**Product**
A driverless pallet stacker: it carries Euro pallets through a depot and puts them into racks. A person on foot can take over with a tiller.

**Buyer and need**
- A public purchasing agency, for hospital supply depots that cannot staff their night shifts.
- It buys by tender and tests each stated rating at acceptance.
- 150 trucks a year for five years.

**Loads and duty**
- Pallets to EN 13698-1, 1,200 x 800 x 144 mm, entered from the 800 mm side. Each opening is 227.5 mm wide and 100 mm high, beside a 145 mm middle block. Load centre 600 mm.
- 1,300 kg up to 3.2 m fork height, 1,100 kg to 3.7 m, 950 kg to 4.0 m (existing racks).
- Stands on a 6 % side slope with these loads raised.
- 100 lifts a day, 250 days a year, for 10 years.
- 1.5 m/s; full lift within 30 s; 3 % ramps with a full load held low.

**Size and mass**
- Lowered: at most 3.2 m high (doors), 1.05 m wide, 2.65 m long.
- Raised: at most 5.0 m high.
- At most 1,600 kg with battery.

**Site**
- Dry halls, 5 to 40 °C, concrete with joints and dips of 5 mm.
- No wires or tracks in the floor.
- 24 V, for the existing chargers. One charge lasts six hours; one person changes the battery without a crane.
- The drive wheel is changed on site with a jack and hand tools.
- Safety to ISO 3691-4.

**Cost and maker**
- Factory cost at most €40,000; special tooling at most €200,000 in all.
- The maker is a steel fabricator with a machine shop. Its deburring drum takes parts up to 300 mm; longer edges cost hand work.

---

**What the racks and floor ask for**

The full pallet weighs 12.75 kN. Ten years of 100 lifts a day make 250,000 lifts, so fatigue matters at the fork heels. On a side slope, the raised load decides the stance.

**Legs inside the pallet, not a counterweight**

A counterbalanced truck needs no legs. Its load would sit about 0.86 m ahead of a front axle under the mast: 1,300 x 0.86 = 1,118 kg m. The length limit leaves about 1.24 m behind that axle, and 1,600 kg at its middle gives only 992 kg m. It tips. Legs outside the pallet, 130 mm wide with 25 mm of play, make 800 + 50 + 260 = 1,110 mm, which is too wide.

So the support arms run under the forks, inside the pallet's openings. The forks measure 570 mm over their outsides and 200 mm between. That leaves 15 mm to the outer blocks and 27.5 mm to the middle one. Lowered, their tops are at 90 mm.

Each arm is S355, 130 x 60 mm. With the payload and, to be on the safe side, half the truck on the rollers, each arm carries 9.8 kN. At the end of the root stiffening this gives 9.8 kN x 795 mm / 78,000 mm³ = 100 MPa. Four 85 mm rollers on tandem bogies then carry 500 kg each on a level floor, against a rating of 700 kg.

**Two mast stages under a 3.2 m door**

A single stage would need rails beyond 4.27 m to hold the upper carriage roller with the forks at 4.0 m. Two stages of rolled channel, 126 x 44 x 14 mm, fold to 2.49 m. The inner mast rises 2,000 mm and two leaf chains double that.

The payload hangs 843 mm ahead of the chains and the carriage rollers stand 285 mm apart: 12.75 x 843 / 285 / 2 = 18.9 kN a roller, against 60 kN static. The carriage's own weight, and the rams 52 mm behind the pulleys, bring each inner rail to about 6.4 kN m / 79,000 mm³ = 81 MPa.

One central ram would put 14 kN x 250 mm into the 25 mm inner head, 258 MPa. Two rams stand only 66 mm from the chain lines, which brings this to about 70 MPa. They must lift 2 x (1,300 + 130) + 175 = 3,035 kg, or 29.8 kN. Two 40 mm rams at 135 bar give 33.9 kN. As a pinned strut over its free 2,090 mm, a ram buckles at about 60 kN and carries 15 kN. Each chain carries 7 kN against 44 kN. The pump's 12 l/min raises the forks at 159 mm/s.

**Fork heels that last**

Each fork is a folded 6 mm channel with 15 mm bars inside. Just beyond the heel it sees 3.84 kN m x 34 mm / 986,000 mm⁴ = 132 MPa. Two 12 mm gussets join it to the carriage. Their toes run out flat on the deck, and strips tie the bars to the deck right below. I estimate 350,000 rated lifts for the weld at the toe, still to be tested.

**Drive wheel to one side, castor on a spring**

One drive wheel on the centre line is simpler. But about 60 % of the laden weight is on the load rollers, so the tipping line would pass about 0.6 x 234 = 140 mm from the centre. With a 1.2 m high load at 3.2 m, the common centre of gravity is about 2.3 m up, and 6 % of that is 138 mm. Nothing is left for bending. I put the drive wheel 220 mm left and a castor 280 mm right.

A rigid castor could lift the drive wheel off its floor. This one has a spring of 102 N/mm, set to 3.2 kN, so a 5 mm dip under the drive wheel moves only 0.5 kN to the castor.

**Traction and steering**

A 3 % ramp with 2 % rolling resistance needs 26.4 kN x 0.05 x 0.115 m = 152 N m. The 2.8 kW motor gives 10.5 N m at 2,550 rpm. Spur and bevel stages of 20.3:1 make about 200 N m at the wheel after losses, and 1.5 m/s. The motor stands still above the swivelling gearbox, so steering does not twist its cables. The gear case is sand-cast iron, because bearing seats, oil room and the neck that carries the wheel form one body. It needs draft, and stock on its machined faces.

Turning the wheel on the spot at its full 1,200 kg rating takes about 0.8 x 11.8 kN x 77/4 mm = 182 N m. The 300 W gearmotor, through 48:1 and 5:1, gives 190 N m. A sealed slewing bearing of 260 mm carries the gearbox.

**The battery leaves through the side**

A battery lifted out upwards needs a crane. This one, 290 kg, lies on ten cam followers and rolls out through the left flank on to a trolley. The opening cuts the path from the arms into the flank, so a 12 mm frame carries that load round it. It holds 24 V x 375 Ah = 9 kWh.

**Seeing people and finding the way**

Safety laser scanners look out low at both ends, and a third looks down at 35° from the mast head. Sensors in the corner guards watch the flanks. Force-guided relays open both leads of the brake and of the lowering valve. Height and pressure sensors stop the lift at the load chart's limit. The navigation laser stands on a post above the folded mast; the raised mast hides part of its view.

**Plate, and few moulds**

At 150 a year, laser-cut plate with sawn bar and channel, welded, suits chassis, mast and carriage: it needs fixtures but no dies. An injection mould for the 800 mm wide cowl would take much of the €200,000. Cowl, top cover and lid tray are therefore thermoformed ABS, trimmed on a router. Only the tiller's plastic parts are injection-moulded, with draft and even 3 mm walls. Forks, bumper plates and other long edges within reach are brushed by hand.

Motors, pump unit, bearings, bevel set, scanners and controllers are bought.

**Lines that follow the lift**

Power cables of 70 mm² stay short, between battery and drive bay. Signals climb through a conduit to the console and along a ladder to the mast head. The carriage's cable runs over a sheave beside the right chain, and its fixed end yields 50 mm on a spring as the chains stretch. Two hoses feed the cylinders through burst valves in their feet.

**Building and servicing**

The chassis is welded and coated, then takes rollers and bumper. Drive unit and castor go in from above as finished groups, followed by controllers and pump. The outer mast is bolted on, and the inner mast drops in with the carriage inside. Barrel clamps stay loose until the rams have aligned the barrels. Battery, console, tiller and covers follow.

A 32 mm port in the skirt lets a socket reach the wheel bolts. One of five 2 mm castor shims comes out for each 2 mm of tyre wear.

**Check against the brief**

- Pallet fit: met. Lift height: met, 4.09 m.
- Payloads: strength met on a level floor in the members worked out above, at most 132 MPa against a yield of at least 335 MPa; gussets and carriage plate to be tested. On the side slope one arm can see 15.8 kN x 795 mm / 78,000 mm³ = 161 MPa: met. The mast's sideways bending there has still to be worked out. Load rollers and castor: missed on a side slope. One arm can carry nearly the whole share of the rollers, 0.6 x 2,690 / 2 = 807 kg each, and the castor nearly all the rest, 0.4 x 2,690 = 1,076 kg and the ballast; rollers and a castor that bear this must replace the 700 kg and 600 kg ones. On the opposite slope the drive wheel bears as much as the castor: its 1,200 kg rating leaves 124 kg for ballast, and more needs a stronger wheel. Side slope: to be tested; I estimate 6.1 % at the worst point, a thin margin. Ballast low at the drive end must widen it; its size has to be worked out, within the 210 kg left under the mass limit.
- 250,000 lifts: to be tested.
- Speed: met on a new tyre, 1.5 m/s. Missed on one worn by 10 mm, 1.5 x 105 / 115 = 1.37 m/s: the motor must then run at about 2,800 rpm, which its maker has to confirm, or the gear ratio must change. Full lift: met, 25 s. Ramp: met, 152 of 200 N m, or 164 with the most ballast.
- Size: met, 2.87 m high, 0.91 m wide, 2.38 m long; 4.45 m raised.
- Mass: to be weighed with the ballast; 1,390 kg by estimate without it.
- No floor wires or tracks: met. 24 V: met. Battery change without a crane: met, given a trolley with its bed 122 mm above the floor; whether one person can pull the 290 kg across is to be tested.
- Six hours: to be tested; 80 % of the charge allows a mean of 1.2 kW.
- Dips: met. The drive wheel stays loaded. The castor drops only 3 mm and can hang free over a 5 mm dip, but the truck then rocks just 2 mm in the 500 mm between the two wheels, 0.4 %, before the castor carries again. Joints: to be tested with a full load on the 85 mm rollers.
- Temperature range, wheel change and ISO 3691-4: to be tested.
- Factory cost and tooling: not costed; both must be worked out against €40,000 and €200,000 before release. The thermoformed covers serve the tooling limit.

A further weak spot remains. The brake pulls 16 x 20.3 / 0.115 = 2.8 kN at the floor. In a forks-first stop the drive wheel keeps an estimated 5.1 kN, so it needs a friction of 0.55, and more as the tyre wears. A dusty floor may not give that. So I set the load-side scanner's field to cover the stop measured there, down a 3 % ramp, with a full load and a worn tyre. Release waits for those measured stops.

Open points, not yet in the model that follows:
- Load rollers, castor and ballast: release waits for the tilt test with all three.
- Speed on a worn tyre: the motor's maker confirms 2,800 rpm, or the gear ratio changes.

design.py (build123d, millimetres) builds the pieces and their assembly, and ends with product, the parts list, where each made piece names the folder of its shop programs. Its other words: bodies: what moves as one, the first standing still; joins: how the copies of a body hold; joints: a tree, each at 0 in the pose drawn; stops: copies that meet at the end of a range; loops: pins that close a linkage; couples: gears, screws, belts and cables; rolls: how it runs on the floor; springs: their two ends; cables: drawn only; order: each copy with the way it comes from, and how far; show: about six seconds of the product at work; along: threaded on before the wire is fixed; carries: the load of its use; yearly: how many are made in a year; spec: the ratings, loads, sizes and flows of such a product; drives: what moves each axis; tools: tool points with their payload; unit: two parts of one bought reducer or screw; harnesses: wires and cables with their ends, holds and runs, cut to length; tolerances: datums, sizes and fits that matter, by piece. Part 1 of 7:

FILE: design.py
"""Automated pallet stacker: a 24 V tiller stacker with a two-stage mast, laser navigation and personnel scanners."""
import functools
import math

from build123d import *

# The drive end points to -y; y = 0 is the drive-side face of the mast. Inner mast and carriage are dimensioned lowered.

# Chassis
HALF = 400
PLATE = 8
INSIDE = HALF - PLATE
CLEAR = 30
NOSE_Y = -735
CORNER_R = 120
SEAM_Y = -344
WALL_Y = -60
BAY_Y = (SEAM_Y + PLATE, WALL_Y - PLATE)
SKIRT_Z, WALL_Z, FLANK_Z, POST_Z = 300, 780, 805, 833
POST_Y, SKIRT_SEAM_Z = -63, 370
FLANK_EDGE = [(-378, FLANK_Z, 30), (-416, SKIRT_Z, 70)]
COWL_ROOM = [(SEAM_Y, FLANK_Z), *FLANK_EDGE, (NOSE_Y - 1, SKIRT_Z), (NOSE_Y - 1, POST_Z), (SEAM_Y, POST_Z)]
DOOR_Y, DOOR_Z, DOOR_LOW = (-333, BAY_Y[1]), (118, 712), 98  # the opening, and the door's lower edge
DOOR_MID = sum(DOOR_Y) / 2
LOCK_Z, TONGUE_L = 690, 36
DATA_PLATE, DATA_Z = (160, 95), 555
DOOR_HOOK = 25
FRAME_T = 12  # the frame that carries the arms' load round the opening
FRAME_X = FRAME_T - INSIDE
BATTERY, BATTERY_X, BATTERY_Z, BATTERY_PLAY = (756, 258, 560), 7, 122, 1
CELL, CELL_TOP = (158, 93), 516  # 5 PzB 375, IEC 60254-2 series E
BED_ROLLER_D, BED_ROLLER_X = 26, [140 * k for k in range(-2, 3)]
BED_STUD, BED_SEAT = (11, 23), 12  # KR26: its 10 h7 stud is plain for 11 of its 23 mm, and sits in a reamed seat of this depth
LEDGE, LEDGE_Z = (590, 25, 20), BATTERY_Z - BED_ROLLER_D / 2
LATCH, LATCH_PIN_R, LATCH_SWING = (-290, 760), 20, 90  # y and z of the battery latch's pivot
HOSE_Z, HOSE_WAYS = 91, [(95, 80), (55, 80)]  # the oil ports, and x and z in the bulkhead
CLIP_D, CLIP_UP, CLIP_ARM, CLIP_T, CLIP_SPACER = 14, 9.3, 14, 1.8, 30  # P-clips: bore, its height, its distance from the screw, the tail
ARM_CLIP_Y, BRACKET_CLIPS = -215, [(-519, 325), (-591, 325)]
PLATE_CLIP, WALL_CLIP = (70, 658), (200, 730)  # x, z
TRUNK_X, TRUNK_Z = 137, 745
FLOOR_CABLE = (20, 60)  # x, z
SOCKET, SOCKET_BODY, SOCKET_SCREW_X = (-135, 750), (78, 42), 50  # x, z
SB350, SB350_OVERLAP, SOCKET_OUT = (70, 33, 108), 32, 40
SB350_DETENT, SB350_DETENT_AT = 0.4, 24

# Support arms and tandem load rollers
ARM_X, ARM_W, ARM_LOW, ARM_TOP, CHEEK_T = 192.5, 100, 20, 80, 15
ARM_END, ARM_TIP = 828, 1072
ARM_HALF = ARM_W / 2 + CHEEK_T
ARM_TIE_Y, ARM_TIE_TOP = (20, 140), 110  # the tie and the doublers stiffen the arms' roots against roll
TIE_WAY, STAND_Z = (85, 60), 70  # x and z of the cable's way through rear wall and tie; the scanner stand's foot
BOGIE_Y, TANDEM = 935, 56
LOAD_ROLLER_D, LOAD_ROLLER_W = 85, 84
AXLE_Z = LOAD_ROLLER_D / 2

# Bumper
BUMPER_Y, BUMPER_R, BUMPER_Z = -910, 520, 125
GUARD_X, GUARD_Y, BAND_X = 455, -470, 265
HOOD_Y, HOOD_X, HOOD_Z = -895, 262, (177, 286)
BUMPER_BOLTS = [(x, z) for x in (-170, 170) for z in (58, 97)]
HOOD_BOLTS = [(x, z) for x in (-150, 150) for z in (227, 266)]
FRONT_SCANNER_Z = 128
FRONT_CABLES = [(20, 96), (-85, 233)]  # x, z
SIDE_SENSOR = (428, -600)  # outboard of the flank, which it looks along
SIDE_SENSOR_HOLES = [(s * SIDE_SENSOR[0], SIDE_SENSOR[1] + y) for s in (1, -1) for y in (-18, 18)]

# Personnel scanners
SCANNER_W, SCANNER_D, SCANNER_H, SCANNER_WINDOW = 102, 106, 152, 58
SCANNER_HOLES = [(x, z) for x in (-36, 36) for z in (78, 132)]
SCANNER_CASE_SCREWS = [(-62, 80), (-62, 130)]  # y, z
SCANNER_SPACER = 40
LOAD_SCANNER = (184, 62)  # y of its back, z of its underside

# Mast
RAIL_D, RAIL_W, RAIL_T = 126, 44, 14
MAST_Z = 2490
INNER_X, INNER_Z, RAIL_NOSE_H = 352, (35, 2390), 15
STROKE, RAISED = 2000, 110
ROLLER_D = RAIL_D - 2 * RAIL_T - 0.4
INNER_ROLLERS, CARRIAGE_ROLLERS = (80, 410), (80, 365)
PAD_POCKET, PAD_SHIM = (25, 21), 0.7  # diameter and floor in a stub's end; shimmed to 0.3 off the rail's web
TOP_PAD, TOP_PAD_Y = (33, 80, 25), (-24, 24)
TOP_PAD_Z = MAST_Z - TOP_PAD[2] / 2
LEAD_IN, LEAD_IN_ANGLE = 5, 30  # ramps on pad and rail gather the rising inner mast from 10 mm off centre
LEAD_IN_L = LEAD_IN / math.tan(math.radians(LEAD_IN_ANGLE))
CROSS_Y, CROSS_Z, CROSS_T = -118, (2110, 2385), 12
SHELF_T, HEAD_T, HEAD_Z = 20, 25, 2360
TIE_Z = 950
STUB_SEAT = 25
MAST_LUG_X, MAST_LUG_Z, MAST_LUG_H, MAST_LUG_BOLTS = 370, (42, 712), 115, (16, 48)
COLUMN_LUG_X, COLUMN_LUG_Z = 377, (880, 1060, 1090, 1740, 2070)
COLUMN_SPANS = {"column": (1077, CROSS_Z[0] - 2), "lower column": (POST_Z + 2, 1075)}
HOOK_AT, TAG_Z = (-368, 910), 775
COLUMN_X, COLUMN_Y = 313, POST_Y - 3
BUTTON_Y, BUTTON_Z = -33, (1270, 1222, 1176, 1130)
PANEL_X, GUARD_SCREW_Z = 335, (985, 1330)
LADDER_X, LADDER_L, RUNG_Z = (150, 252), 1180, (1060, 1234, 1430, 1625, 1820, 2020)
CONDUIT_D, CONDUIT_X, CONDUIT_Z = 45, 80, (810, 1390)
CONDUIT_Y = WALL_Y + CONDUIT_D / 2
SHEAVE_X, SHEAVE_W, CABLE_ARM_Z = 180, 18, 190  # the carriage's cable runs over a sheave beside the chain
CABLE_ARM_HOLES = [(SHEAVE_X, CABLE_ARM_Z + up) for up in (30, 55)]
TAKE_UP, TAKE_UP_D = 50, 20  # the cable's fixed end yields so far as the chains stretch
TAKE_UP_SPRING = dict(wire=1.6, outer=26, active_coils=10, free_length=115, fitted_length=85)
ENCODER, ENCODER_AT = (70, 80, 45), (-50, 80)
HEAD_LAMP = (312, 2230)

# Lift cylinders and chains
CYL_X, CYL_Y = 316, -31
BARREL_WAY, WELD_GROOVE = 60, (45, 4)  # the shelf's slot passes the foot's weld bead; root diameter and width of that weld's groove
BARREL_CLAMP_T, BARREL_CLAMP_HOLES = 8, [(20, -39), (20, -65)]  # the clamps float 3 mm each way, and are tightened where the ram has put the barrel
RAM_D, BARREL_D, BARREL_BORE, NECK_D, RAM_CHAMFER = 40, 50, 44, 55, 3
PISTON_Z = (125, 200)
GLAND_Z = PISTON_Z[1] + STROKE
SEAT_Z, BARREL_Z, NECK_SOCKET = 42, (119, GLAND_Z + 2), 15
NECK_Z = BARREL_Z[1] - NECK_SOCKET
PORT_FACE, PORT_FACE_D, BLEED_Z = 22, 22, 23
CHAIN_X, CHAIN_D = 250, 13.7  # leaf chain LL1044, ISO 4347
CHAIN_PIN_Z, CHAIN_PIN_HOLE, CHAIN_SLOT = 77, 5.1, (3.3, 3.5, 70)  # x, width and floor of the slots for its inner link
PULLEY_Y, PULLEY_Z, PULLEY_R = 21, 2290, 56
PULLEY_LUG_X = CHAIN_X + 16
PULLEY_LUG_Z, OVERTRAVEL = PULLEY_Z - 32, 5  # the carriage's stops meet the lugs so far past full lift
ANCHOR_Z = 120

# Carriage and forks, for the 1200 x 800 Euro pallet (EN 13698-1)
CARRIAGE_X = 304
BACK_Y = (145, 160)
HEEL_Y, FORK_L, FORK_W, FORK_H, FORK_T, FORK_Z = 320, 1150, 185, 56, 6, 90
TIP_Y = HEEL_Y + FORK_L
TAPER_Y, NOSE_L = TIP_Y - 180, 100
FORK_PLUG_WELDS = [(255, 44), (255, 58), (1235, 44)]  # y, z
HOOD_LINE = [(HEEL_Y, FORK_Z), (HEEL_Y, 300), (200, 420), (BACK_Y[1], 420)]
GUSSET_X, HOOD_HALF = (121, 264), 275
GUSSET_T, GUSSET_WAIST_Y, GUSSET_R = 12, 220, 90
GUSSET_TOE = [(HEEL_Y - 3, 280, 20), (GUSSET_WAIST_Y, 215, 40), (GUSSET_WAIST_Y, 110, GUSSET_R), (HEEL_Y - 3, FORK_Z + 2), (HEEL_Y - 3, FORK_Z)]  # it runs out flat on the deck, against fatigue
FORK_BEND_R, FORK_BAR_W, HEEL_STRIP_L = 10, 15, 400
JUNCTION, JUNCTION_X, JUNCTION_Z = (110, 60, 70), -45, 370
FORK_PORT = (112, 78)  # x, z: the tip sensor's cable lies on the inner fork bar, in the deck's bend
TIP_SENSOR_Z = FORK_Z - FORK_T - 12.5
TIP_POCKET_W, TIP_WALL = 56, 16  # a spanner reaches the tip sensor, its nut and its plug from below
LOAD_SENSOR = (150, HEEL_Y - 4, FORK_Z + 20)  # it sees the pallet's deck at the heel

# Drive unit, about the steering axis
DRIVE_X, DRIVE_Y, CASTOR_X = -220, -540, 280
WHEEL_D, WHEEL_W, WHEEL_PORT_D = 230, 77, 32
WHEEL_Z = WHEEL_D / 2
CARRIER_Z = (365, 385)
CARRIER_T = CARRIER_Z[1] - CARRIER_Z[0]
CASTOR_D, CASTOR_W, CASTOR_TRAIL, CASTOR_Z, CASTOR_SHIM = 140, 54, 35, 190, 2
CASTOR_SHIMS, CASTOR_FOOT_T, CASTOR_FLANGE_T = 5, 15, 12
CASTOR_FOOT_Z = CASTOR_Z + CASTOR_SHIMS * CASTOR_SHIM
CASTOR_STEM_Z, CASTOR_TRAVEL = CASTOR_FOOT_Z + CASTOR_FOOT_T, [-3, 10]
CASTOR_POST_Z = CASTOR_STEM_Z + CASTOR_TRAVEL[1]
CASTOR_PIN_L = CASTOR_FLANGE_T + CASTOR_TRAVEL[1] - CASTOR_TRAVEL[0]
CASTOR_POST_D, CASTOR_BUSH, CASTOR_BUSH_TOP = 85, (60.03, 70.04, 120), 352
CASTOR_SPRING = dict(wire=9, outer=48, active_coils=11, free_length=181, fitted_length=CARRIER_Z[0] - CASTOR_STEM_Z)  # 3.2 kN, 102 N/mm: the rest of the axle's load stays on the drive wheel
DRIVE_BRACKETS, PUMP_BRACKETS, CARRIER_BOLT_Y = (-362, -14), (362, 122), (-385, -480, -598)
SPUR_M, MOTOR_TEETH, SPUR_TEETH = 2, 19, 66
BEVEL_TEETH, CROWN_TEETH = 7, 41
STEER_M, STEER_TEETH, RING_TEETH = 2.5, 20, 100
BACKLASH = 0.12
LAY_X = SPUR_M * (MOTOR_TEETH + SPUR_TEETH) / 2
STEER_X = STEER_M * (STEER_TEETH + RING_TEETH) / 2
TRAY_X, TRAY_R, TRAY_WALL = 30, 88, 17
SHIM, CUP_Z = 0.5, (190, 248)  # shims behind both pinion cups and at the crown's hub set the bevel mesh
TRAY_Z, TRAY_FLOOR, PAD_Z = (236, 290), 250, CUP_Z[1] + SHIM
RETAINER_T, RETAINER_THREAD = 8, 14  # it takes the bevel pinion's thrust, 6.2 kN at peak
CASE_X, DRUM_R, DRUM_ROOM = (24, 126), 86, (60, 68)
CASE_NECK, CASE_NECK_FILLETS = (72, 120), (3, 8)  # the oval neck carries the wheel's load and pull up to the tray; its fillets at drum and tray
BREATHER_ANGLE, BREATHER_Z = 210, 280  # in the tray's wall, above the oil and away from the spur wheel's splash
CASE_LID_Z = TRAY_Z[1] + 12
WHEEL_BORES = [(140, 117), (61.98, 42), (55, CASE_X[0])]  # diameter, x of its floor
COVER_SPIGOT_X, COVER_GROOVE = 118, (120, 122.7)
SEAL_LEAD_IN, SEAL_LEAD_IN_ANGLE = 2.5, 18  # ISO 3601-2: the mouth is wider than the fitted O-ring, and its edges are stoned round
SEAL_MOUTH_D = WHEEL_BORES[0][0] + 2 * SEAL_LEAD_IN * math.tan(math.radians(SEAL_LEAD_IN_ANGLE))
LAY_BORES = [(80, PAD_Z), (46.98, CUP_Z[0] - SHIM), (40, 176)]  # diameter, z of its floor
LID_BORE, SLEW_RECESS, SLEW_PLAY = 80, 3, 0.16  # these registers put the gear case on the motor's axis
DOWEL_POSITION = 0.025  # zone of the dowel holes in case and lid, each reamed in one set-up with its bore
SLEW_BORE, SLEW_D, SLEW_Z = 130, 260, 335
MOTOR_SEAT, STEER_SEAT, MOTOR_Z, BRAKE_H = 180, 60, 620, 48.4
SPEED_ENCODER_Z, SPEED_ENCODER_H, SPEED_STUB_D = MOTOR_Z + BRAKE_H - 0.8, 36, 12  # it sits in the recess of the brake's back
STEER_SENSOR_SEAT, STEER_SENSOR_ANGLE = 36, -9 * 360 / RING_TEETH  # its own pinion reads the ring gear, nine teeth from the motor's
GATE_PAD_Z = 32
PUMP = (240, -555)
KEYWAYS = {17: (5, 10.8), 20: (6, 12.8)}  # DIN 6885: width, depth from the axis
CROWN_KEY = (8, 56, 89.5, 11)  # width, length, middle, floor
TANK_TOP = 181

# Covers
SKIN = 4
LID_Z, TOP_Z, TOP_SLOPE = 855, 872, 8
COWL_Y = SEAM_Y - 2
COWL_ROWS = [(SKIRT_Z - 30, 396, -738), (695, 380, -708), (900, 358, -656)]  # z, half width at the front, y of the front
COWL_SHOULDER, COWL_CREASE = 42, 14  # the crease at the middle row climbs aft along the sides
RECESS_X, RECESS_Z, RECESS_Y, RECESS_LEAN = 245, 658, -727, 7
COWL_SCREW_X, COWL_SCREW_UP = 200, 115
LID_Y, LID_HINGE = BAY_Y[1] - 5, (BAY_Y[1] - 7, 862)
LID_HINGE_X = 240
CONE_BASE, CONE_H, CONE_TIP = 135, 255, 26
TRAY_SCREWS = [(x, y) for x in (-328, 328) for y in (-160, -285)]
LID_GRIP_X, LID_GRIP_Y = 215, (-325, -302)  # finger slots in the tray's front slope
LID_NUTS = TRAY_SCREWS + [(s * LID_HINGE_X + x, LID_HINGE[0] - 24) for s in (1, -1) for x in (-16, 16)]

# Tiller
TILLER_Y, DECK_Z, POD_Z = -447, 840, 922
FLANGE_Z = POD_Z + 12
PIVOT = (10, 1010)  # y from the swivel axis, z
TILLER_LEAN, TILLER_TILT = 25, 65
ARM_TUBE, ARM_SPAN = (40, 60, 3), (45, 220)
SHELL, HEAD_LEAN, GRIP_H = 3, 17, 16
ROOT_R, SHUT_OFF = SHELL / 2, 3.5  # the mouldings' inside corners, and the lean of faces on which a mould's halves shut
HEAD_GATE_X, HEAD_GATE_W, GATE_POCKET = 16, 12, 1  # the upper shell's gate, on its rim behind the belly button
HEAD_PLAN = [(31, -50, 20), (60, 75, 300), (60, 212, 26)]
HEAD_CROWNS = {"upper": [(222, 60), (130, 90, 150), (30, 84, 120), (-60, 30)], "lower": [(222, 20), (30, 24, 200), (-60, 46)]}  # along the head, height
GRIP_PLAN, HAND_HOLE = [(24, -21, 20), (240, 92, 48), (208, 168, 48), (0, 200, 200)], [(78, 62, 14), (198, 108, 17), (185, 139, 17), (78, 156, 14)]  # swept back, for a 25 mm finger gap (ISO 13854) under the console at full lock
PLATE_SCREWS = [(s * x, y) for s in (1, -1) for x, y in ((70, 34), (105, 52))]
GRIP_SCREWS = [(s * x, y) for s in (1, -1) for x, y in ((76, 172), (207, 129))]
HEAD_PLATE_T, HEAD_PLATE_END, HEAD_WELL = 8, 202, (9, 6.5)  # diameter and floor of a screw's well
CHEEK_X, TILLER_CHEEK_T, KNUCKLE_PEG = 37.5, 10, (-18, 955)
CAM_R, DRIVE_ZONE, TILT_SCREW_Z = 49, (12, 53), (944, 952)  # the truck drives between these tilts, and brakes outside them
TILT_FACE_D, TILT_GAP, LUG_X = 8, 1, 23  # at both stops the cam is three sensing ranges clear of the sensor's face
TILT_FACE_Z = PIVOT[1] - CAM_R - TILT_GAP
KNUCKLE_WELL, POD_WELL, ROCKER_WELL = (13, CHEEK_X + SHELL), (13, TOP_Z + SHELL), (7.6, 9)
KNUCKLE_ROWS = [(POD_Z + 2, 62, -62, 62, 58), (965, 60, -60, 63, 50), (1005, 56, -48, 64, 40), (1045, 52, -26, 62, 34), (1074, 46, -6, 50, 24)]  # z, half width, front, back, corner radius
ROCKER, ROCKER_X, BELLY = (166, 41), 61, (222.5, 20)
ROCKER_SWING, BELLY_STROKE, KEY_STROKE = 25, 8, 2
HEAD_KEYS, KEY_D, KEY_FLOOR = {"Lift key": (18, 184, 79), "Lower key": (-18, 184, 79), "Horn key": (0, 152, 88)}, 22, 44  # x, y, top
HEAD_SWITCH, HEAD_SWITCH_Y = (60, 60, 48), 174
PLUNGER_Y, BELLY_STEM, BELLY_PIN_Y = (176, 200), 9.5, 218
BELLY_ROD, BELLY_ROD_X, BELLY_ROD_BORE, BELLY_ROD_SEAT = (5, 80), 28, 4.95, 18  # two rods in the cap slide, greased, in the head plate and take every load across it
STOP_R, STOP_ANGLE, STOP_D, STOP_PLAY = 27, -70, 12, 0.4
COLLAR_Z = 822.5
STRUT_R, STRUT_ANGLE, STRUT_FOOT = 32, 148, (-8, 886)
POD_SCREWS = [(x, TILLER_Y + y) for x in (-58, 58) for y in (-42, 42)]
POD_STOP = (96, TILLER_Y - 8)
TILLER_BOLTS = [(x, z) for x in (-50, 50) for z in (725, 775)]

# Console
CONSOLE_X, CONSOLE_Y, CONSOLE_Z = 370, -272, (1365, 1705)
CONSOLE_BACK = COLUMN_Y - 3
CONSOLE_BOLT_Z, CONSOLE_PORT, TRUNK_PORT = (1440, 1650), (343, 1480), (CONDUIT_X, CONDUIT_Z[1] + 55)
RIB_Z, RIB_SIDE_Y, RIB_TOP_Y = (1407, 1688), (-95, -195), (-120, -170)
FASCIA_Y, FASCIA_Z, NOTCH_Z = -208, 1450, 1506
DISPLAY_Z, DISPLAY_CUT = 1614, (272, 136)
DISPLAY_SCREWS = [(x, DISPLAY_Z + z) for x in (-145, 145) for z in (-74, 74)]
LAMP_Z, LAMP_X = 1458, (-197, -124, 142, 202)
TEXT_X = 10
TEXT_SCREWS = [(TEXT_X + x, LAMP_Z) for x in (-74, 74)]
SIDE_LAMP, SERVICE_PORT = (-120, 1522), (-120, 1440)
AERIAL, AERIAL_BOX = (-225, -190), (170, 60, 90)
BOARD, BOARD_AT, BOARD_HOLES = (100, 64), (-170, -165, 1378), (90, 54)

# Mast head equipment
BRIDGE_X, BRIDGE_Y = 295, -265
BRIDGE_BOLTS = [(x, 2325) for x in (-190, -60, 60, 190)]
BRIDGE_PORTS = [(-125, 2330), (125, 2330)]
POST, POST_D, PLATFORM_Z, LEVEL_Z = (160, -195), 28, 2680, 2708
NAV = (124, -195)
BEACON = (-372, -215)
YOKE_X, YOKE_Z, BAR_Y = (-262, -95), 2520, -170
WING_X = (-305, -13)
WING_HOLES = [(BAR_Y + y, YOKE_Z + 10) for y in (-14, 14)]
CURTAIN, CURTAIN_TILT = (-178, -268, 2428), 35

# Bought electronics: width, height, depth, and the x and z of each copy
PANEL_Y = SEAM_Y - 8
BAY_UNITS = {"Motor controller": ((160, 170, 55), [(-240, 525), (240, 525)]), "Steering controller": ((90, 100, 45), [(-85, 465)]), "Safety IO module": ((130, 120, 30), [(60, 475)]),
             "Fuse block": ((130, 70, 55), [(-68, 595)]), "Contactor": ((80, 60, 55), [(84, 600)])}
CONSOLE_UNITS = {"Navigation computer": ((200, 120, 50), [(-200, 1610)]), "Safety controller": ((160, 110, 50), [(20, 1615)]), "Converter": ((110, 90, 45), [(235, 1560)])}
PANEL_SCREWS = [(x, z) for x in (-345, 345) for z in (412, 545, 678)]
RELAY_AT, RELAY_BLADES = (44, -18), [(0, 8, 9.5, 1.2), (0, -7, 1.2, 9.5), (8.4, 0, 0.8, 6.3), (-8.4, 0, 0.8, 6.3)]  # ISO 7588 maxi relay on the fuse block: x, y and section of each blade

# Standard parts
BEARINGS = {"6204": (20, 47, 14), "6307": (35, 80, 21), "30204": (20, 47, 15.25), "30206": (30, 62, 17.25)}
TAPERS = {"30204": (14, 12, 6.3, 14, 13.134, 11.067, -77.809, 87.262), "30206": (16, 14, 7.5, 16, 13.856, 11.927, -100.123, 111.295)}  # ISO 355: cone and cup width, roller, count, cup and roller angle, apex, apex to roller
CIRCLIPS = {17: (16.2, 1, 1.1, 3.8, 2.3, 1.7, 3.3), 20: (19, 1.2, 1.3, 4, 2.6, 2, 3.6), 35: (33, 1.5, 1.6, 5.6, 3.9, 2.5, 5), 60: (57, 2, 2.15, 7.4, 5.8, 2.5, 6.3)}  # DIN 471: groove, thickness, slot, lug, back, eye, gap
HEADS = {"ISO4762": {3: (5.5, 3), 4: (7, 4), 5: (8.5, 5), 6: (10, 6), 8: (13, 8), 10: (16, 10), 12: (18, 12)}, "ISO7380": {4: (7.6, 2.2), 5: (9.5, 2.75), 6: (10.5, 3.3)},
         "ISO4017": {8: (13, 5.3), 10: (16, 6.4), 12: (18, 7.5)}, "ISO10642": {5: (11.2, 3.1), 6: (13.44, 3.72), 12: (26.88, 7.44)}, "TAPPING": {4.2: (8, 3.1)}}
WASHERS = {3: (3.2, 7, 0.5), 5: (5.3, 10, 1), 6: (6.4, 12, 1.6)}  # ISO 7089
WIDE_WASHER = (8.4, 23, 4)  # DIN 6340
CLINCH = {4: (5.4, 7.9, 2), 5: (6.4, 8.7, 2), 6: (8.7, 11, 4)}  # hole, body and height of a clinch nut
BUTTON_HOLE, NECK_L, BOOT_L = 22.3, 24, 14  # IEC 60947-5-1
DEVICE_HEADS = {"stop": [(29.5, 0), (29.5, 11), (18, 11), (18, 18), (40, 18), (40, 34, 9)], "button": [(29.5, 0), (29.5, 9), (23, 9), (23, 12, 1.5)], "lamp": [(36, 0), (36, 14, 9)],
                "side lamp": [(90, 0), (90, 8), (82, 8), (78, 30, 16)], "head lamp": [(66, 0), (66, 12), (60, 12), (58, 34, 14)], "beacon": [(98, 0), (98, 26), (92, 28), (86, 104, 14)]}

# Turned pieces: outside and bore as (diameter, z), both from the low end up
STUB_D, AXLE_D, WHEEL_SEAT_D, TILLER_PIN_D = 35.02, 20.01, 30.01, 15.98  # ground; the tiller pin is f7, to run in its bushes
ROLLER_STUB = dict(outside=[(STUB_SEAT - 1.2, -RAIL_T), (STUB_SEAT - 0.2, 0.5 - RAIL_T), (STUB_SEAT - 0.2, 0), (45, 0), (45, 5), (STUB_D, 5), (STUB_D, 30.3), (33.6, 31)], grooves=[(33, 26, 27.6)])
THRUST_PAD, PAD_WELL = dict(outside=[(23.9, 0), (24.9, 0.5), (24.9, 11), (22, 12)]), (10, 4)
TAKE_UP_SLEEVE = dict(outside=[(28, -5), (28, 0), (22, 0), (22, TAKE_UP_SPRING["fitted_length"] - TAKE_UP), (TAKE_UP_D - 0.3, TAKE_UP_SPRING["fitted_length"] - TAKE_UP), (TAKE_UP_D - 0.3, TAKE_UP_SPRING["fitted_length"] + SHELF_T)])
ROLLER_AXLE = dict(outside=[(18.6, 0), (AXLE_D, 0.7), (AXLE_D, 98.3), (18.6, 99)])
BOGIE_PIN = dict(outside=[(18.6, 0), (19.98, 0.7), (19.98, 2 * ARM_HALF - 0.7), (18.6, 2 * ARM_HALF)])
CYLINDER_FOOT = dict(outside=[(18, -10), (20, -9), (20, 0), (BARREL_D - 2, 0), (BARREL_D, 1), (BARREL_D, BARREL_Z[0] - SEAT_Z - WELD_GROOVE[1]), (WELD_GROOVE[0], BARREL_Z[0] - SEAT_Z),
                              (43.6, BARREL_Z[0] - SEAT_Z), (43.6, PISTON_Z[0] - SEAT_Z - 1), (41.6, PISTON_Z[0] - SEAT_Z)])
CYLINDER_NECK = dict(outside=[(NECK_D - 1, 0), (NECK_D, 0.5), (NECK_D, 58)], bore=[(BARREL_D + 0.1, 0), (BARREL_D + 0.1, NECK_SOCKET), (BARREL_BORE, NECK_SOCKET), (BARREL_BORE, 29), (48, 29), (48, 48), (50, 48), (50, 56.5), (51, 58)])
CYLINDER_GLAND = dict(outside=[(43.2, 0), (43.8, 1), (43.8, 21), (46, 21), (48, 22), (48, 36), (49.9, 36), (49.9, 45), (NECK_D, 45), (NECK_D, 69), (NECK_D - 2, 70)], bore=[(40.1, 0), (40.1, 65), (48, 65), (48, 70)],
                      grooves=[(45.6, 33, 36), (46.8, 38.5, 41.2)], recesses=[(48, 54, 61)])
RAM_GUIDE = dict(outside=[(41.6, 0), (43.6, 1), (43.6, 75), (20, 75), (20, 98), (16, 100)], grooves=[(16.4, 75, 80)])  # its length keeps the ram guided at full lift
OIL_WAY_W, OIL_WAY_FLOOR = 8, 19  # a groove along the guide lets the oil in and out of the ring round the ram; its floor is measured from the axis
CHAIN_PULLEY = dict(outside=[(114, 0), (116, 1), (116, 27), (114, 28)], bore=[(72, 0), (72, 3), (79.98, 3), (79.98, 27.5), (81, 28)], grooves=[(2 * PULLEY_R - CHAIN_D, 5, 23)])
CABLE_SHEAVE = dict(outside=[(132, 0), (134, 1), (134, SHEAVE_W - 1), (132, SHEAVE_W)], bore=[(16.2, 0), (16.2, SHEAVE_W)], grooves=[(2 * PULLEY_R - 6, 4, SHEAVE_W - 4)])
CHAIN_ANCHOR = dict(outside=[(13, -20), (16, -18.5), (16, 50), (26, 50), (26, 83), (22, 85)])
WHEEL_SHAFT = dict(outside=[(38, 0), (39.95, 1), (39.95, 8), (100, 8), (100, 21), (40, 21), (40, 41), (38, 43.25), (WHEEL_SEAT_D, 43.25), (WHEEL_SEAT_D, 134.5), (28, 135.5)])
PINION_SPACER = dict(outside=[(27, 0), (27, 27.5)], bore=[(20.2, 0), (20.2, 27.5)])  # its length sets the play of the pinion bearings
CASE_COVER = dict(outside=[(138, COVER_SPIGOT_X), (139.95, COVER_SPIGOT_X + 1), (139.95, 126), (172, 126), (172, 134), (84, 134), (80, 154)], bore=[(63, COVER_SPIGOT_X), (61.97, COVER_SPIGOT_X + 0.5), (61.97, 137.75), (54, 137.75), (54, 149)],
                  grooves=[(136.9, *COVER_GROOVE)])
SPUR_WHEEL = dict(outside=[(28, 246.75), (36, 249), (36, 258), (SPUR_M * (SPUR_TEETH + 2), 258), (SPUR_M * (SPUR_TEETH + 2), 278)], bore=[(20, 246.75), (20, 278)])
MOTOR_PINION = dict(outside=[(SPUR_M * (MOTOR_TEETH + 2), 256), (SPUR_M * (MOTOR_TEETH + 2), 280)], bore=[(17, 256), (17, 280)])
STEERING_PINION = dict(outside=[(STEER_M * (STEER_TEETH + 2), 308), (STEER_M * (STEER_TEETH + 2), 332)], bore=[(20, 308), (20, 332)])
RING_GEAR = dict(outside=[(78, 298), (LID_BORE - 0.03, 299), (LID_BORE - 0.03, CASE_LID_Z), (180, CASE_LID_Z), (180, 310), (STEER_M * (RING_TEETH + 2), 310), (STEER_M * (RING_TEETH + 2), 330), (180, 330), (180, SLEW_Z), (129.95, SLEW_Z), (129.95, 339), (128, 340)],
                 bore=[(52, 298), (52, 330), (62, 330), (62, 339), (64, 340)])
TILLER_HOUSING = dict(outside=[(76, DECK_Z - 10), (76, DECK_Z), (80, DECK_Z), (80, POD_Z)], bore=[(65, DECK_Z - 10), (65, POD_Z - 0.5), (66, POD_Z)])
CASTOR_POST = dict(outside=[(CASTOR_POST_D, CASTOR_POST_Z), (CASTOR_POST_D, CARRIER_Z[0])], bore=[(72, CASTOR_POST_Z), (70, CASTOR_POST_Z + 1), (70, CASTOR_BUSH_TOP), (64, CASTOR_BUSH_TOP), (64, CARRIER_Z[0])])
CASTOR_STEM = dict(outside=[(59.9, CASTOR_STEM_Z), (59.9, CASTOR_BUSH_TOP - 1), (58, CASTOR_BUSH_TOP)], bore=[(50, CASTOR_STEM_Z), (50, CASTOR_BUSH_TOP - 1), (52, CASTOR_BUSH_TOP)])
TILLER_SPINDLE = dict(outside=[(58, 802), (59.95, 803), (59.95, POD_Z + 2), (104, POD_Z + 2), (104, FLANGE_Z)], bore=[(52, 802), (48, 804), (48, FLANGE_Z)], grooves=[(57, DECK_Z - 14.15, DECK_Z - 12)])
TILLER_PIN = dict(outside=[(15, 0), (TILLER_PIN_D, 0.5), (TILLER_PIN_D, 2 * CHEEK_X - 0.5), (15, 2 * CHEEK_X)])

RIGHT, LEFT, AFT, FORE, UP, DOWN = (1, 0, 0), (-1, 0, 0), (0, 1, 0), (0, -1, 0), (0, 0, 1), (0, 0, -1)
SIDES = (1, -1)
CUT = Mode.SUBTRACT

# Sockets and terminal posts of the bought units: plug, foot and axis on the unit, and the way that a ring lug points
SOCKETS = {"ring M8": (18, 6), "ring M10": (22, 20), "M12": (16, 10), "M8": (12, 8), "SMA": (8, 6), "fitting": (20, 16), "Mini-Fit": (4.2, 13, 10), "Mega-Fit": (5.7, 16, 12), "Micro-Fit": (3, 10, 7), "USB-C": (9, 8, 2)}


def posts(names, pitch, y, z):
    return {name: ("ring M8", (pitch * (k - (len(names) - 1) / 2), y, z), UP, AFT) for k, name in enumerate(names)}


def phase_posts(x, z):
    return {name: ("ring M8", (x, 30 - 30 * k, z), LEFT, UP) for k, name in enumerate("UVW")}


PORTS = {
    "Battery": {pole: ("ring M10", (335, -50 * s, CELL_TOP), UP, LEFT) for pole, s in zip(("minus", "plus"), SIDES)},
    "Fuse block": {**posts(["minus 1", "minus", "minus 2", "plus", "fused"], 26, 18, 55), "steering": ("Mega-Fit 2x1", (-44, -20, 55), UP), "controls": ("Mini-Fit 2x4", (0, -20, 55), UP),
                   "console": ("Mega-Fit 2x1", (50, 35, 22), AFT), "key": ("Mini-Fit 2x1", (32, 35, 16), AFT)},
    "Contactor": {**posts(["in", "out 1", "out 2"], 26, 13, 55), "coil": ("Mini-Fit 2x2", (0, -18, 55), UP)},
    "Motor controller": {**posts(["U", "V", "W", "minus", "plus"], 30, 68, 55), "logic": ("Mini-Fit 2x3", (60, -35, 55), UP), "motor": ("Mini-Fit 2x3", (60, 15, 55), UP)},
    "Steering controller": {"supply": ("Mega-Fit 2x1", (-27, 30, 45), UP), "logic": ("Mini-Fit 2x3", (25, 30, 45), UP), "motor": ("Mega-Fit 2x2", (-20, -25, 45), UP), "encoder": ("Micro-Fit 2x3", (25, -25, 45), UP)},
    "Safety IO module": {**{name: (f"M12 {pins}", (20 * k - 46, -38, 30), UP) for k, (name, pins) in enumerate(dict(scanner=5, left=4, right=4, height=5, load=5).items())},
                         **{name: (f"M12 {pins}", (22 * k - 46, 5, 30), UP) for k, (name, pins) in enumerate(dict(horn=4, angle=4, tiller=5, stop=4, bus=8).items())},
                         "loom": ("Mini-Fit 2x5", (-47, 42, 30), UP), "brake": ("Mini-Fit 2x2", (-22, 42, 30), UP), "speed": ("M12 8", (0, 42, 30), UP), "tilt": ("M12 4", (20, 42, 30), UP),
                         "valve": ("Mini-Fit 2x4", (47, 42, 30), UP), "steering": ("M12 5", (54, -38, 30), UP)},
    "Traction motor": {**phase_posts(-100, 590), "encoder": ("Micro-Fit 2x2", (84, 0, 520), RIGHT)},
    "Speed encoder": {"bus": ("M12 8", (27, 0, 20), RIGHT)},
    "Steering sensor": {"bus": ("M12 5", (27, 0, CARRIER_Z[1] + 65), RIGHT)},
    "Steering motor": {"motor": ("Mega-Fit 2x2", (-12, 0, CARRIER_Z[1] + 245), UP), "encoder": ("Micro-Fit 2x3", (14, 0, CARRIER_Z[1] + 245), UP)},
    "Pump unit": {**phase_posts(-78, TANK_TOP + 99), "encoder": ("Micro-Fit 2x2", (0, 62, TANK_TOP + 74), AFT), "valve": ("Mini-Fit 2x1", (105, 0, TANK_TOP + 25), RIGHT),
                  "pressure": ("Micro-Fit 2x2", (-35, 77, TANK_TOP + 20), AFT), "right": ("fitting", (-65, 22, TANK_TOP + 25), LEFT), "left": ("fitting", (-65, -22, TANK_TOP + 25), LEFT)},
    "Scanner": {"bus": ("M12 5", (-SCANNER_W / 2, -30, 105), LEFT)},
    "Side sensor": {"bus": ("M8 4", (0, -27, -7.5), FORE)},
    "Height encoder": {"bus": ("M12 5", (ENCODER[0] / 2, 5, 24), RIGHT)},
    "Junction box": {"mast": ("M12 5", (0, -30, 50), FORE), **{name: ("M8 3", (x, -30, 14), FORE) for name, x in (("left", -40), ("right", 10), ("load", 40))}},
    "Head switch": {"bus": ("Micro-Fit 2x2", (0, -30, 12), FORE)},
    "Converter": {"in": ("Mega-Fit 2x1", (-55, -10, 24), LEFT), "out": ("Mini-Fit 2x4", (10, -45, 20), FORE)},
    "Safety controller": {"loom": ("Mini-Fit 2x2", (-60, -55, 18), FORE), "bus": ("Micro-Fit 2x3", (80, -24, 24), RIGHT), "right": ("Micro-Fit 2x4", (45, -30, 50), UP), "left": ("Micro-Fit 2x4", (-45, -30, 50), UP),
                          "curtain": ("Micro-Fit 2x2", (80, -5, 18), RIGHT), "forks": ("Micro-Fit 2x3", (80, -5, 36), RIGHT), "mode": ("Micro-Fit 2x2", (50, -55, 24), FORE)},
    "Key switch": {"contacts": ("Micro-Fit 2x3", (0, 0, -NECK_L), DOWN)},
    "Navigation computer": {"loom": ("Mini-Fit 2x2", (60, -60, 18), FORE), "laser": ("Micro-Fit 2x2", (80, 35, 50), UP), "display": ("USB-C", (20, -10, 50), UP), "aerial": ("SMA", (-90, 0, 50), UP)},
    "Navigation laser": {"bus": ("M12 4", (POST[0] - NAV[0], 0, 0), DOWN)},
    "Display": {"loom": ("Mini-Fit 2x1", (110, -45, -32), DOWN), "data": ("USB-C", (-133, -10, -18), LEFT)},
    "Text display": {"bus": ("Micro-Fit 2x2", (-30, 0, -22), DOWN)},
    "Button station": {"bus": ("Micro-Fit 2x4", (0, 0, BUTTON_Z[0] + 28), UP)},
}


# ---------------------------------------------------------------- sketches and features

def polar(r, angle, about=(0, 0)):
    return about[0] + r * math.cos(math.radians(angle)), about[1] + r * math.sin(math.radians(angle))


def bolt_circle(d, count, start=0, about=(0, 0)):
    return [polar(d / 2, start + 360 * k / count, about) for k in range(count)]


def corners_of(w, h, about=(0, 0)):
    return [(about[0] + u * w / 2, about[1] + v * h / 2) for u, v in ((-1, -1), (1, -1), (1, 1), (-1, 1))]


def oblong(us, vs, r=0):
    return [(us[0], vs[0], r), (us[1], vs[0], r), (us[1], vs[1], r), (us[0], vs[1], r)]


def span(size, mid=0):
    return mid - size / 2, mid + size / 2


def both_sides(half):
    """An outline that is symmetric about u = 0, from its right half."""
    return [*half, *((-c[0], *c[1:]) for c in half[::-1] if c[0])]


def outline(corners):
    """A face through corners (u, v) or (u, v, fillet radius)."""
    points = [Vector(c[0], c[1]) for c in corners]
    edges, ends = [], []
    for k, (p, corner) in enumerate(zip(points, corners)):
        r = corner[2] if len(corner) > 2 else 0
        a, b = (points[k - 1] - p).normalized(), (points[(k + 1) % len(points)] - p).normalized()
        half = math.acos(max(-1, min(1, a.dot(b)))) / 2
        ends.append((p + a * (r / math.tan(half)), p + b * (r / math.tan(half))))
        if r:
            edges.append(Edge.make_three_point_arc(ends[k][0], p + (a + b).normalized() * (r / math.sin(half) - r), ends[k][1]))
    edges += [Edge.make_line(ends[k - 1][1], ends[k][0]) for k in range(len(points)) if (ends[k - 1][1] - ends[k][0]).length > 1e-6]
    face = Face(Wire.combine(edges)[0])
    return face if face.normal_at().Z > 0 else -face


def side(x, corners):
    """A sketch in y and z; it extrudes toward +x."""
    return Plane.YZ.offset(x) * outline(corners)


def front(y, corners):
    """A sketch in x and z; it extrudes toward -y."""
    return Plane.XZ.offset(-y) * outline(corners)


def plan(z, corners):
    """A sketch in x and y; it extrudes upward."""
    return Plane.XY.offset(z) * outline(corners)


def bent(path, t, r):
    """The section of a bent sheet: path is its outside and turns left at every bend; r is the inside radius."""
    points = [Vector(*p) for p in path]
    lefts = [Vector(a.Y - b.Y, b.X - a.X).normalized() for a, b in zip(points, points[1:])]
    shifts = [lefts[0], *((a + b) / (1 + a.dot(b)) for a, b in zip(lefts, lefts[1:])), lefts[-1]]
    bends = [0, *[1] * (len(path) - 2), 0]
    inner = [p + s * t for p, s in zip(points, shifts)]
    return [(p.X, p.Y, (r + t) * b) for p, b in zip(points, bends)] + [(p.X, p.Y, r * b) for p, b in zip(inner, bends)][::-1]


def on_side(x, spots):
    return [(x, y, z) for y, z in spots]


def on_front(y, spots):
    return [(x, y, z) for x, z in spots]


def on_plan(z, spots):
    return [(x, y, z) for x, y in spots]


def facing(at, way):
    """The place at a point whose z axis points along way."""
    return Plane(at, x_dir=AFT if abs(Vector(way).X) > 0.9 else RIGHT, z_dir=way).location


def block(xs, ys, zs, mode=Mode.ADD):
    with Locations((sum(xs) / 2, sum(ys) / 2, sum(zs) / 2)):
        Box(abs(xs[1] - xs[0]), abs(ys[1] - ys[0]), abs(zs[1] - zs[0]), mode=mode)


def bosses(d, spots, way, length, mode=Mode.ADD):
    with Locations(*[facing(p, way) for p in spots]):
        Cylinder(d / 2, length, align=(Align.CENTER, Align.CENTER, Align.MIN), mode=mode)


def drafted(d, spots, way, length, mode=Mode.ADD):
    """Moulded bosses and wells: d at the spots, and 0.8 degrees of draft along way."""
    with Locations(*[facing(p, way) for p in spots]):
        Cone(d / 2, d / 2 + length * math.tan(math.radians(0.8)), length, align=(Align.CENTER, Align.CENTER, Align.MIN), mode=mode)


def holes(d, spots, way, depth, countersink=0):
    bosses(d, spots, way, depth, CUT)
    if countersink:
        with Locations(*[facing(p, way) for p in spots]):
            Cone(countersink / 2, d / 2, (countersink - d) / 2, align=(Align.CENTER, Align.CENTER, Align.MIN), mode=CUT)


def socket_size(plug):
    return SOCKETS.get(plug) or SOCKETS[plug.split()[0]]


def sockets(unit):
    row = [(Vector(foot), way) for plug, foot, way, *_ in PORTS[unit].values() if plug == "ring M8"]
    for (a, way), (b, _) in zip(row, row[1:]):
        extrude(facing((a + b) / 2, way) * plan(-1, oblong(span(2), span(22))), 21)  # insulating barrier between two posts
    for plug, foot, way, *_ in PORTS[unit].values():
        *across, high = socket_size(plug)
        if len(across) == 2:
            wide = across[0] * (int(plug.split("x")[1]) if "x" in plug else 1) + 5
            extrude(facing(foot, way) * plan(-1, oblong(span(wide), span(across[1]))), high + 1)
            extrude(facing(foot, way) * plan(1, oblong(span(wide - 3), span(across[1] - 2.4))), high, mode=CUT)
        elif plug.startswith("ring"):
            bosses(across[0], [foot], way, high)
            bosses(int(plug.split("M")[1]), [foot], way, high + 13)
        else:
            bosses(across[0], [foot], way, high)
            holes(7 if plug == "fitting" else 0.75 * across[0], [Vector(foot) + way], way, high)
            if plug != "fitting":
                bosses(0.5 * across[0], [foot], way, high)  # contact carrier


def half_section(outside, bore=()):
    """The sketch that is revolved about z, from (diameter, z) lists; a bore may be blind at its high end."""
    low, high = outside[0][1], outside[-1][1]
    inner = list(bore) or [(0, low), (0, high)]
    if inner[-1][1] < high:
        inner += [(0, inner[-1][1]), (0, high)]
    return Plane.XZ * outline([(c[0] / 2, *c[1:]) for c in [*outside, *inner[::-1]]])


def turned(outside, bore=(), grooves=(), recesses=()):
    revolve(half_section(outside, bore), Axis.Z)
    for d, z0, z1 in grooves:
        revolve(Plane.XZ * outline(oblong((d / 2, d), (z0, z1))), Axis.Z, mode=CUT)
    for d, z0, z1 in recesses:
        holes(d, [(0, 0, z0)], UP, z1 - z0)


def gear_outline(module, teeth):
    """Involute teeth of 20 degrees; one is centred on +x."""
    pitch = module * teeth / 2
    base, root, tip = pitch * math.cos(math.radians(20)), pitch - 1.25 * module, pitch + module
    involute = lambda r: math.tan(math.acos(base / r)) - math.acos(base / r)
    half = lambda r: math.degrees((math.pi * module / 2 - BACKLASH) / (2 * pitch) + involute(pitch) - involute(max(r, base)))
    radii = [max(base, root) + (tip - max(base, root)) * f for f in (0, 0.15, 0.4, 0.7, 1)]
    edges = []
    for k in range(teeth):
        a, step = 360 * k / teeth, 360 / teeth
        for s in SIDES:
            edges.append(Edge.make_spline([Vector(*polar(r, a + s * half(r))) for r in radii]))
            if root < base:
                edges.append(Edge.make_line(polar(root, a + s * half(root)), polar(base, a + s * half(base))))
        edges.append(Edge.make_three_point_arc(polar(tip, a - half(tip)), polar(tip, a), polar(tip, a + half(tip))))
        edges.append(Edge.make_three_point_arc(polar(root, a + half(root)), polar(root, a + step / 2), polar(root, a + step - half(root))))
    return Wire.combine(edges)[0]


def tooth_gaps(module, teeth, z0, z1):
    gaps = Face(Wire.make_circle(module * (teeth / 2 + 3)), [gear_outline(module, teeth)])
    extrude(Plane.XY.offset(z0) * gaps, z1 - z0, dir=UP, mode=CUT)


def make_turned(sizes):
    with BuildPart() as piece:
        turned(**sizes)
    return piece.part


def make_ring(bore, d, width):
    return make_turned(dict(outside=[(d, 0), (d, width)], bore=[(bore, 0), (bore, width)]))


# Hole patterns and sub-assembly frames
SLEW_INNER_HOLES, SLEW_OUTER_HOLES = bolt_circle(156, 8, 22.5), bolt_circle(234, 8, 22.5)
MOTOR_HOLES, STEER_HOLES = corners_of(150, 150), corners_of(72, 72, (STEER_X, 0))
BRAKE_HOLES = bolt_circle(112, 3, 90)
SPEED_ENCODER_HOLES, STEER_SENSOR_HOLES, STEER_SENSOR = bolt_circle(68, 2, 90), bolt_circle(76, 2, 40), polar(STEER_X, STEER_SENSOR_ANGLE)
BRAKE_BACK_HOLES = bolt_circle(68, 6, 90)
WHEEL_HOLES, COVER_HOLES = bolt_circle(72, 5, 90), bolt_circle(156, 6)
WHEEL_PORT, DRAIN, FILLER = polar(36, -26, (DRIVE_Y, WHEEL_Z)), (0, -58), polar(58, 22.5, (LAY_X, 0))
BREATHER, BREATHER_WAY = (*polar(TRAY_R + 1, BREATHER_ANGLE, (TRAY_X, 0)), BREATHER_Z), (*polar(1, BREATHER_ANGLE), 0)
RETAINER_HOLES = bolt_circle(62, 6, 0, (LAY_X, 0))
CASE_LID_HOLES = [polar(79.5, a, (LAY_X, 0)) for a in (-90, -45, 0, 45, 90)] + [polar(79.5, a, (TRAY_X, 0)) for a in (120, 180, 240)]
CASE_DOWELS = [polar(79.5, s * 67.5, (LAY_X, 0)) for s in SIDES]
DATA_RIVETS = corners_of(DATA_PLATE[0] - 14, DATA_PLATE[1] - 14, (DOOR_MID, DATA_Z))
LATCH_PIN = polar(LATCH_PIN_R, 135, LATCH)
CASTOR_HOLES, PUMP_HOLES = corners_of(100, 80), corners_of(196, 110, PUMP)
CASTOR_PIN_HOLES = [(0, s * 62) for s in SIDES]
BARREL_SCREWS = [(s * CYL_X + half * x, CYL_Y + y) for s in SIDES for half in SIDES for x, y in BARREL_CLAMP_HOLES]
COWL_BRACKET_HOLES = [(x, -672) for x in (-15, 15)]

HORN = (-20, -662)
POST_HOLES, LEVEL_HOLES, NAV_HOLES = corners_of(56, 56, POST), corners_of(150, 110, NAV), bolt_circle(80, 3, 60, NAV)
YOKE_HOLES = corners_of(100, 24, (sum(YOKE_X) / 2, -222))
BEACON_HOLES = [(-280, BEACON[1] + y) for y in (-25, 25)]
HOOD_SCREWS = [polar(along, 135, HOOD_LINE[1]) for along in (35, 135)]
HOOD_NORMAL = (0, *polar(1, 45))
DRIVE = Pos(DRIVE_X, DRIVE_Y, 0)
WHEEL_AXIS = facing((0, 0, WHEEL_Z), RIGHT)
CASTOR = Pos(CASTOR_X, DRIVE_Y, 0)
INNER, CARRIAGE = Pos(0, 0, RAISED), Pos(0, 0, 2 * RAISED)
SWIVEL = Pos(0, TILLER_Y, 0)
TILLER = SWIVEL * Pos(0, *PIVOT) * Rot(TILLER_LEAN, 0, 0)
HEAD = TILLER * Pos(0, -10, ARM_SPAN[1]) * Rot(90 + HEAD_LEAN, 180, 0)
SWITCH_AT = Pos(0, HEAD_SWITCH_Y, HEAD_PLATE_T / 2)
COWL_TOP = Pos(0, SEAM_Y, LID_Z) * Rot(TOP_SLOPE, 0, 0)
RECESS = Pos(0, RECESS_Y, SKIRT_Z) * Rot(-RECESS_LEAN, 0, 0)
CURTAIN_AT = Pos(*CURTAIN) * Rot(CURTAIN_TILT, 0, 0) * Pos(0, 0, SCANNER_H) * Rot(0, 180, 0)
STRUT_HEAD = polar(STRUT_R, STRUT_ANGLE, PIVOT)
STRUT_L = math.dist(STRUT_HEAD, STRUT_FOOT)
STRUT_WAY = (0, (STRUT_HEAD[0] - STRUT_FOOT[0]) / STRUT_L, (STRUT_HEAD[1] - STRUT_FOOT[1]) / STRUT_L)


def spot(frame, *point):
    return tuple((frame * Pos(*point)).position)


def heading(frame, way):
    return tuple(Vector(spot(frame, *way)) - frame.position)


def unit_screws(size, centres):
    return [p for c in centres for p in corners_of(size[0] + 12, size[1] - 24, c)[::1 if size[0] > 150 else 2]]


# ---------------------------------------------------------------- chassis: 8 mm plate, MAG welded

def make_right_flank():
    with BuildPart() as flank:
        extrude(side(0, [(0, CLEAR), (0, POST_Z), (POST_Y, POST_Z), (POST_Y, FLANK_Z), (SEAM_Y, FLANK_Z), (SEAM_Y, CLEAR)]), PLATE)
    return flank.part


def make_left_flank():
    with BuildPart() as flank:
        add(make_right_flank())
        extrude(side(0, oblong(DOOR_Y, DOOR_Z, 10)), PLATE, mode=CUT)
    return flank.part


def make_door_frame():
    (fore, aft), (sill, lintel), top = DOOR_Y, DOOR_Z, FLANK_Z - 5
    with BuildPart() as frame:
        extrude(side(-INSIDE, [(aft, CLEAR), (aft, sill), (fore, sill, 10), (fore, lintel, 10), (aft, lintel), (aft, top), (-373, top, 25), (-411, SKIRT_Z - 10, 40), (-470, SKIRT_Z - 10, 10), (-470, CLEAR)]), FRAME_T)
        holes(2 * TONGUE_L + 10, [(-INSIDE, DOOR_MID, LOCK_Z)], RIGHT, FRAME_T)  # the lock's tongue turns here
        holes(8, [(-INSIDE, *LATCH)], RIGHT, FRAME_T)
        holes(6, [(-INSIDE, *LATCH_PIN)], RIGHT, FRAME_T)
    return frame.part


def make_skirt():
    with BuildPart() as skirt:
        extrude(plan(CLEAR, bent([(-HALF, SEAM_Y), (-HALF, NOSE_Y), (HALF, NOSE_Y), (HALF, SEAM_Y)], PLATE, CORNER_R - PLATE)), SKIRT_SEAM_Z - CLEAR)
        extrude(side(0, COWL_ROOM), HALF + 1, both=True, mode=CUT)
        holes(36, on_side(HALF, [(-400, 160), (-530, 160)]), LEFT, PLATE)  # lashing holes
        holes(WHEEL_PORT_D, [(-HALF, *WHEEL_PORT)], RIGHT, PLATE)  # a socket reaches each wheel bolt in turn
        holes(13.5, on_front(NOSE_Y, BUMPER_BOLTS + HOOD_BOLTS), AFT, PLATE)
        holes(6.6, [(x, NOSE_Y, FRONT_SCANNER_Z + z) for x, z in SCANNER_HOLES], AFT, PLATE)
        holes(30, on_front(NOSE_Y, FRONT_CABLES), AFT, PLATE)
    return skirt.part


def make_flank_strip():
    with BuildPart() as strip:
        block(span(PLATE), (NOSE_Y, SEAM_Y), (SKIRT_SEAM_Z, FLANK_Z))
        extrude(side(0, COWL_ROOM), PLATE, both=True, mode=CUT)
    return strip.part


def arm_notches(y, depth, half=ARM_HALF + 0.3, top=ARM_TOP):
    for s in SIDES:
        block(span(2 * half, s * ARM_X), (y - depth, y), (0, top), CUT)


def make_bulkhead():
    with BuildPart() as wall:
        extrude(front(BAY_Y[0], oblong((FRAME_X, INSIDE), (CLEAR, FLANK_Z - 5))), PLATE)
        holes(30, on_front(SEAM_Y, [*HOSE_WAYS, FLOOR_CABLE]), AFT, PLATE)
        holes(40, [(TRUNK_X, SEAM_Y, TRUNK_Z)], AFT, PLATE)
        extrude(front(BAY_Y[0], oblong(span(SOCKET_BODY[0] + 2, SOCKET[0]), span(SOCKET_BODY[1] + 2, SOCKET[1]), 4)), PLATE, mode=CUT)
        holes(6, on_front(SEAM_Y, PANEL_SCREWS + [(SOCKET[0] + s * SOCKET_SCREW_X, SOCKET[1]) for s in SIDES]), AFT, PLATE)
        holes(5, on_front(SEAM_Y, [WALL_CLIP]), AFT, PLATE)
        holes(8, on_front(SEAM_Y, TILLER_BOLTS), AFT, PLATE)
    return wall.part


def make_rear_wall():
    with BuildPart() as wall:
        extrude(front(WALL_Y, oblong(span(2 * INSIDE), (CLEAR, WALL_Z))), PLATE)
        arm_notches(WALL_Y, PLATE)
        holes(13.5, [(s * MAST_LUG_X, WALL_Y, z + up) for s in SIDES for z in MAST_LUG_Z for up in MAST_LUG_BOLTS], FORE, PLATE)
        holes(30, on_front(WALL_Y, [(CYL_X, HOSE_Z), (-CYL_X, HOSE_Z), TIE_WAY]), FORE, PLATE)
        holes(40, [(CONDUIT_X, WALL_Y, TRUNK_Z)], FORE, PLATE)
    return wall.part


def make_battery_ledge():
    length, depth, height = LEDGE
    with BuildPart() as ledge:
        block(span(length), (0, depth), span(height))
        holes(10, [(x, depth, 0) for x in BED_ROLLER_X], FORE, BED_SEAT)  # 10 H7 for the shanks of the KR26 cam followers
        holes(10, [(x, 0, 0) for x in BED_ROLLER_X], AFT, depth - BED_SEAT)  # M10 x 1 behind them
    return ledge.part


def make_bed_roller_stud():
    with BuildPart() as stud:
        turned([(9, -BED_STUD[1]), (10, 0.5 - BED_STUD[1]), (10, 0), (17.5, 0), (17.5, 2), (14, 2), (14, 11), (17.5, 11), (17.5, 13)])
        extrude(plan(13, bolt_circle(5.8, 6)), -4, mode=CUT)
    return stud.part


def make_bed_roller():
    return make_turned(dict(outside=[(BED_ROLLER_D, 0.5, 0.5), (BED_ROLLER_D, 12.5, 0.5)], bore=[(17.7, 0.5), (17.7, 2.1), (14.05, 2.1), (14.05, 10.9), (17.7, 10.9), (17.7, 12.5)]))


def make_battery_stop():
    with BuildPart() as stop:
        block((INSIDE - 6, INSIDE), span(180, DOOR_MID), span(40))
    return stop.part
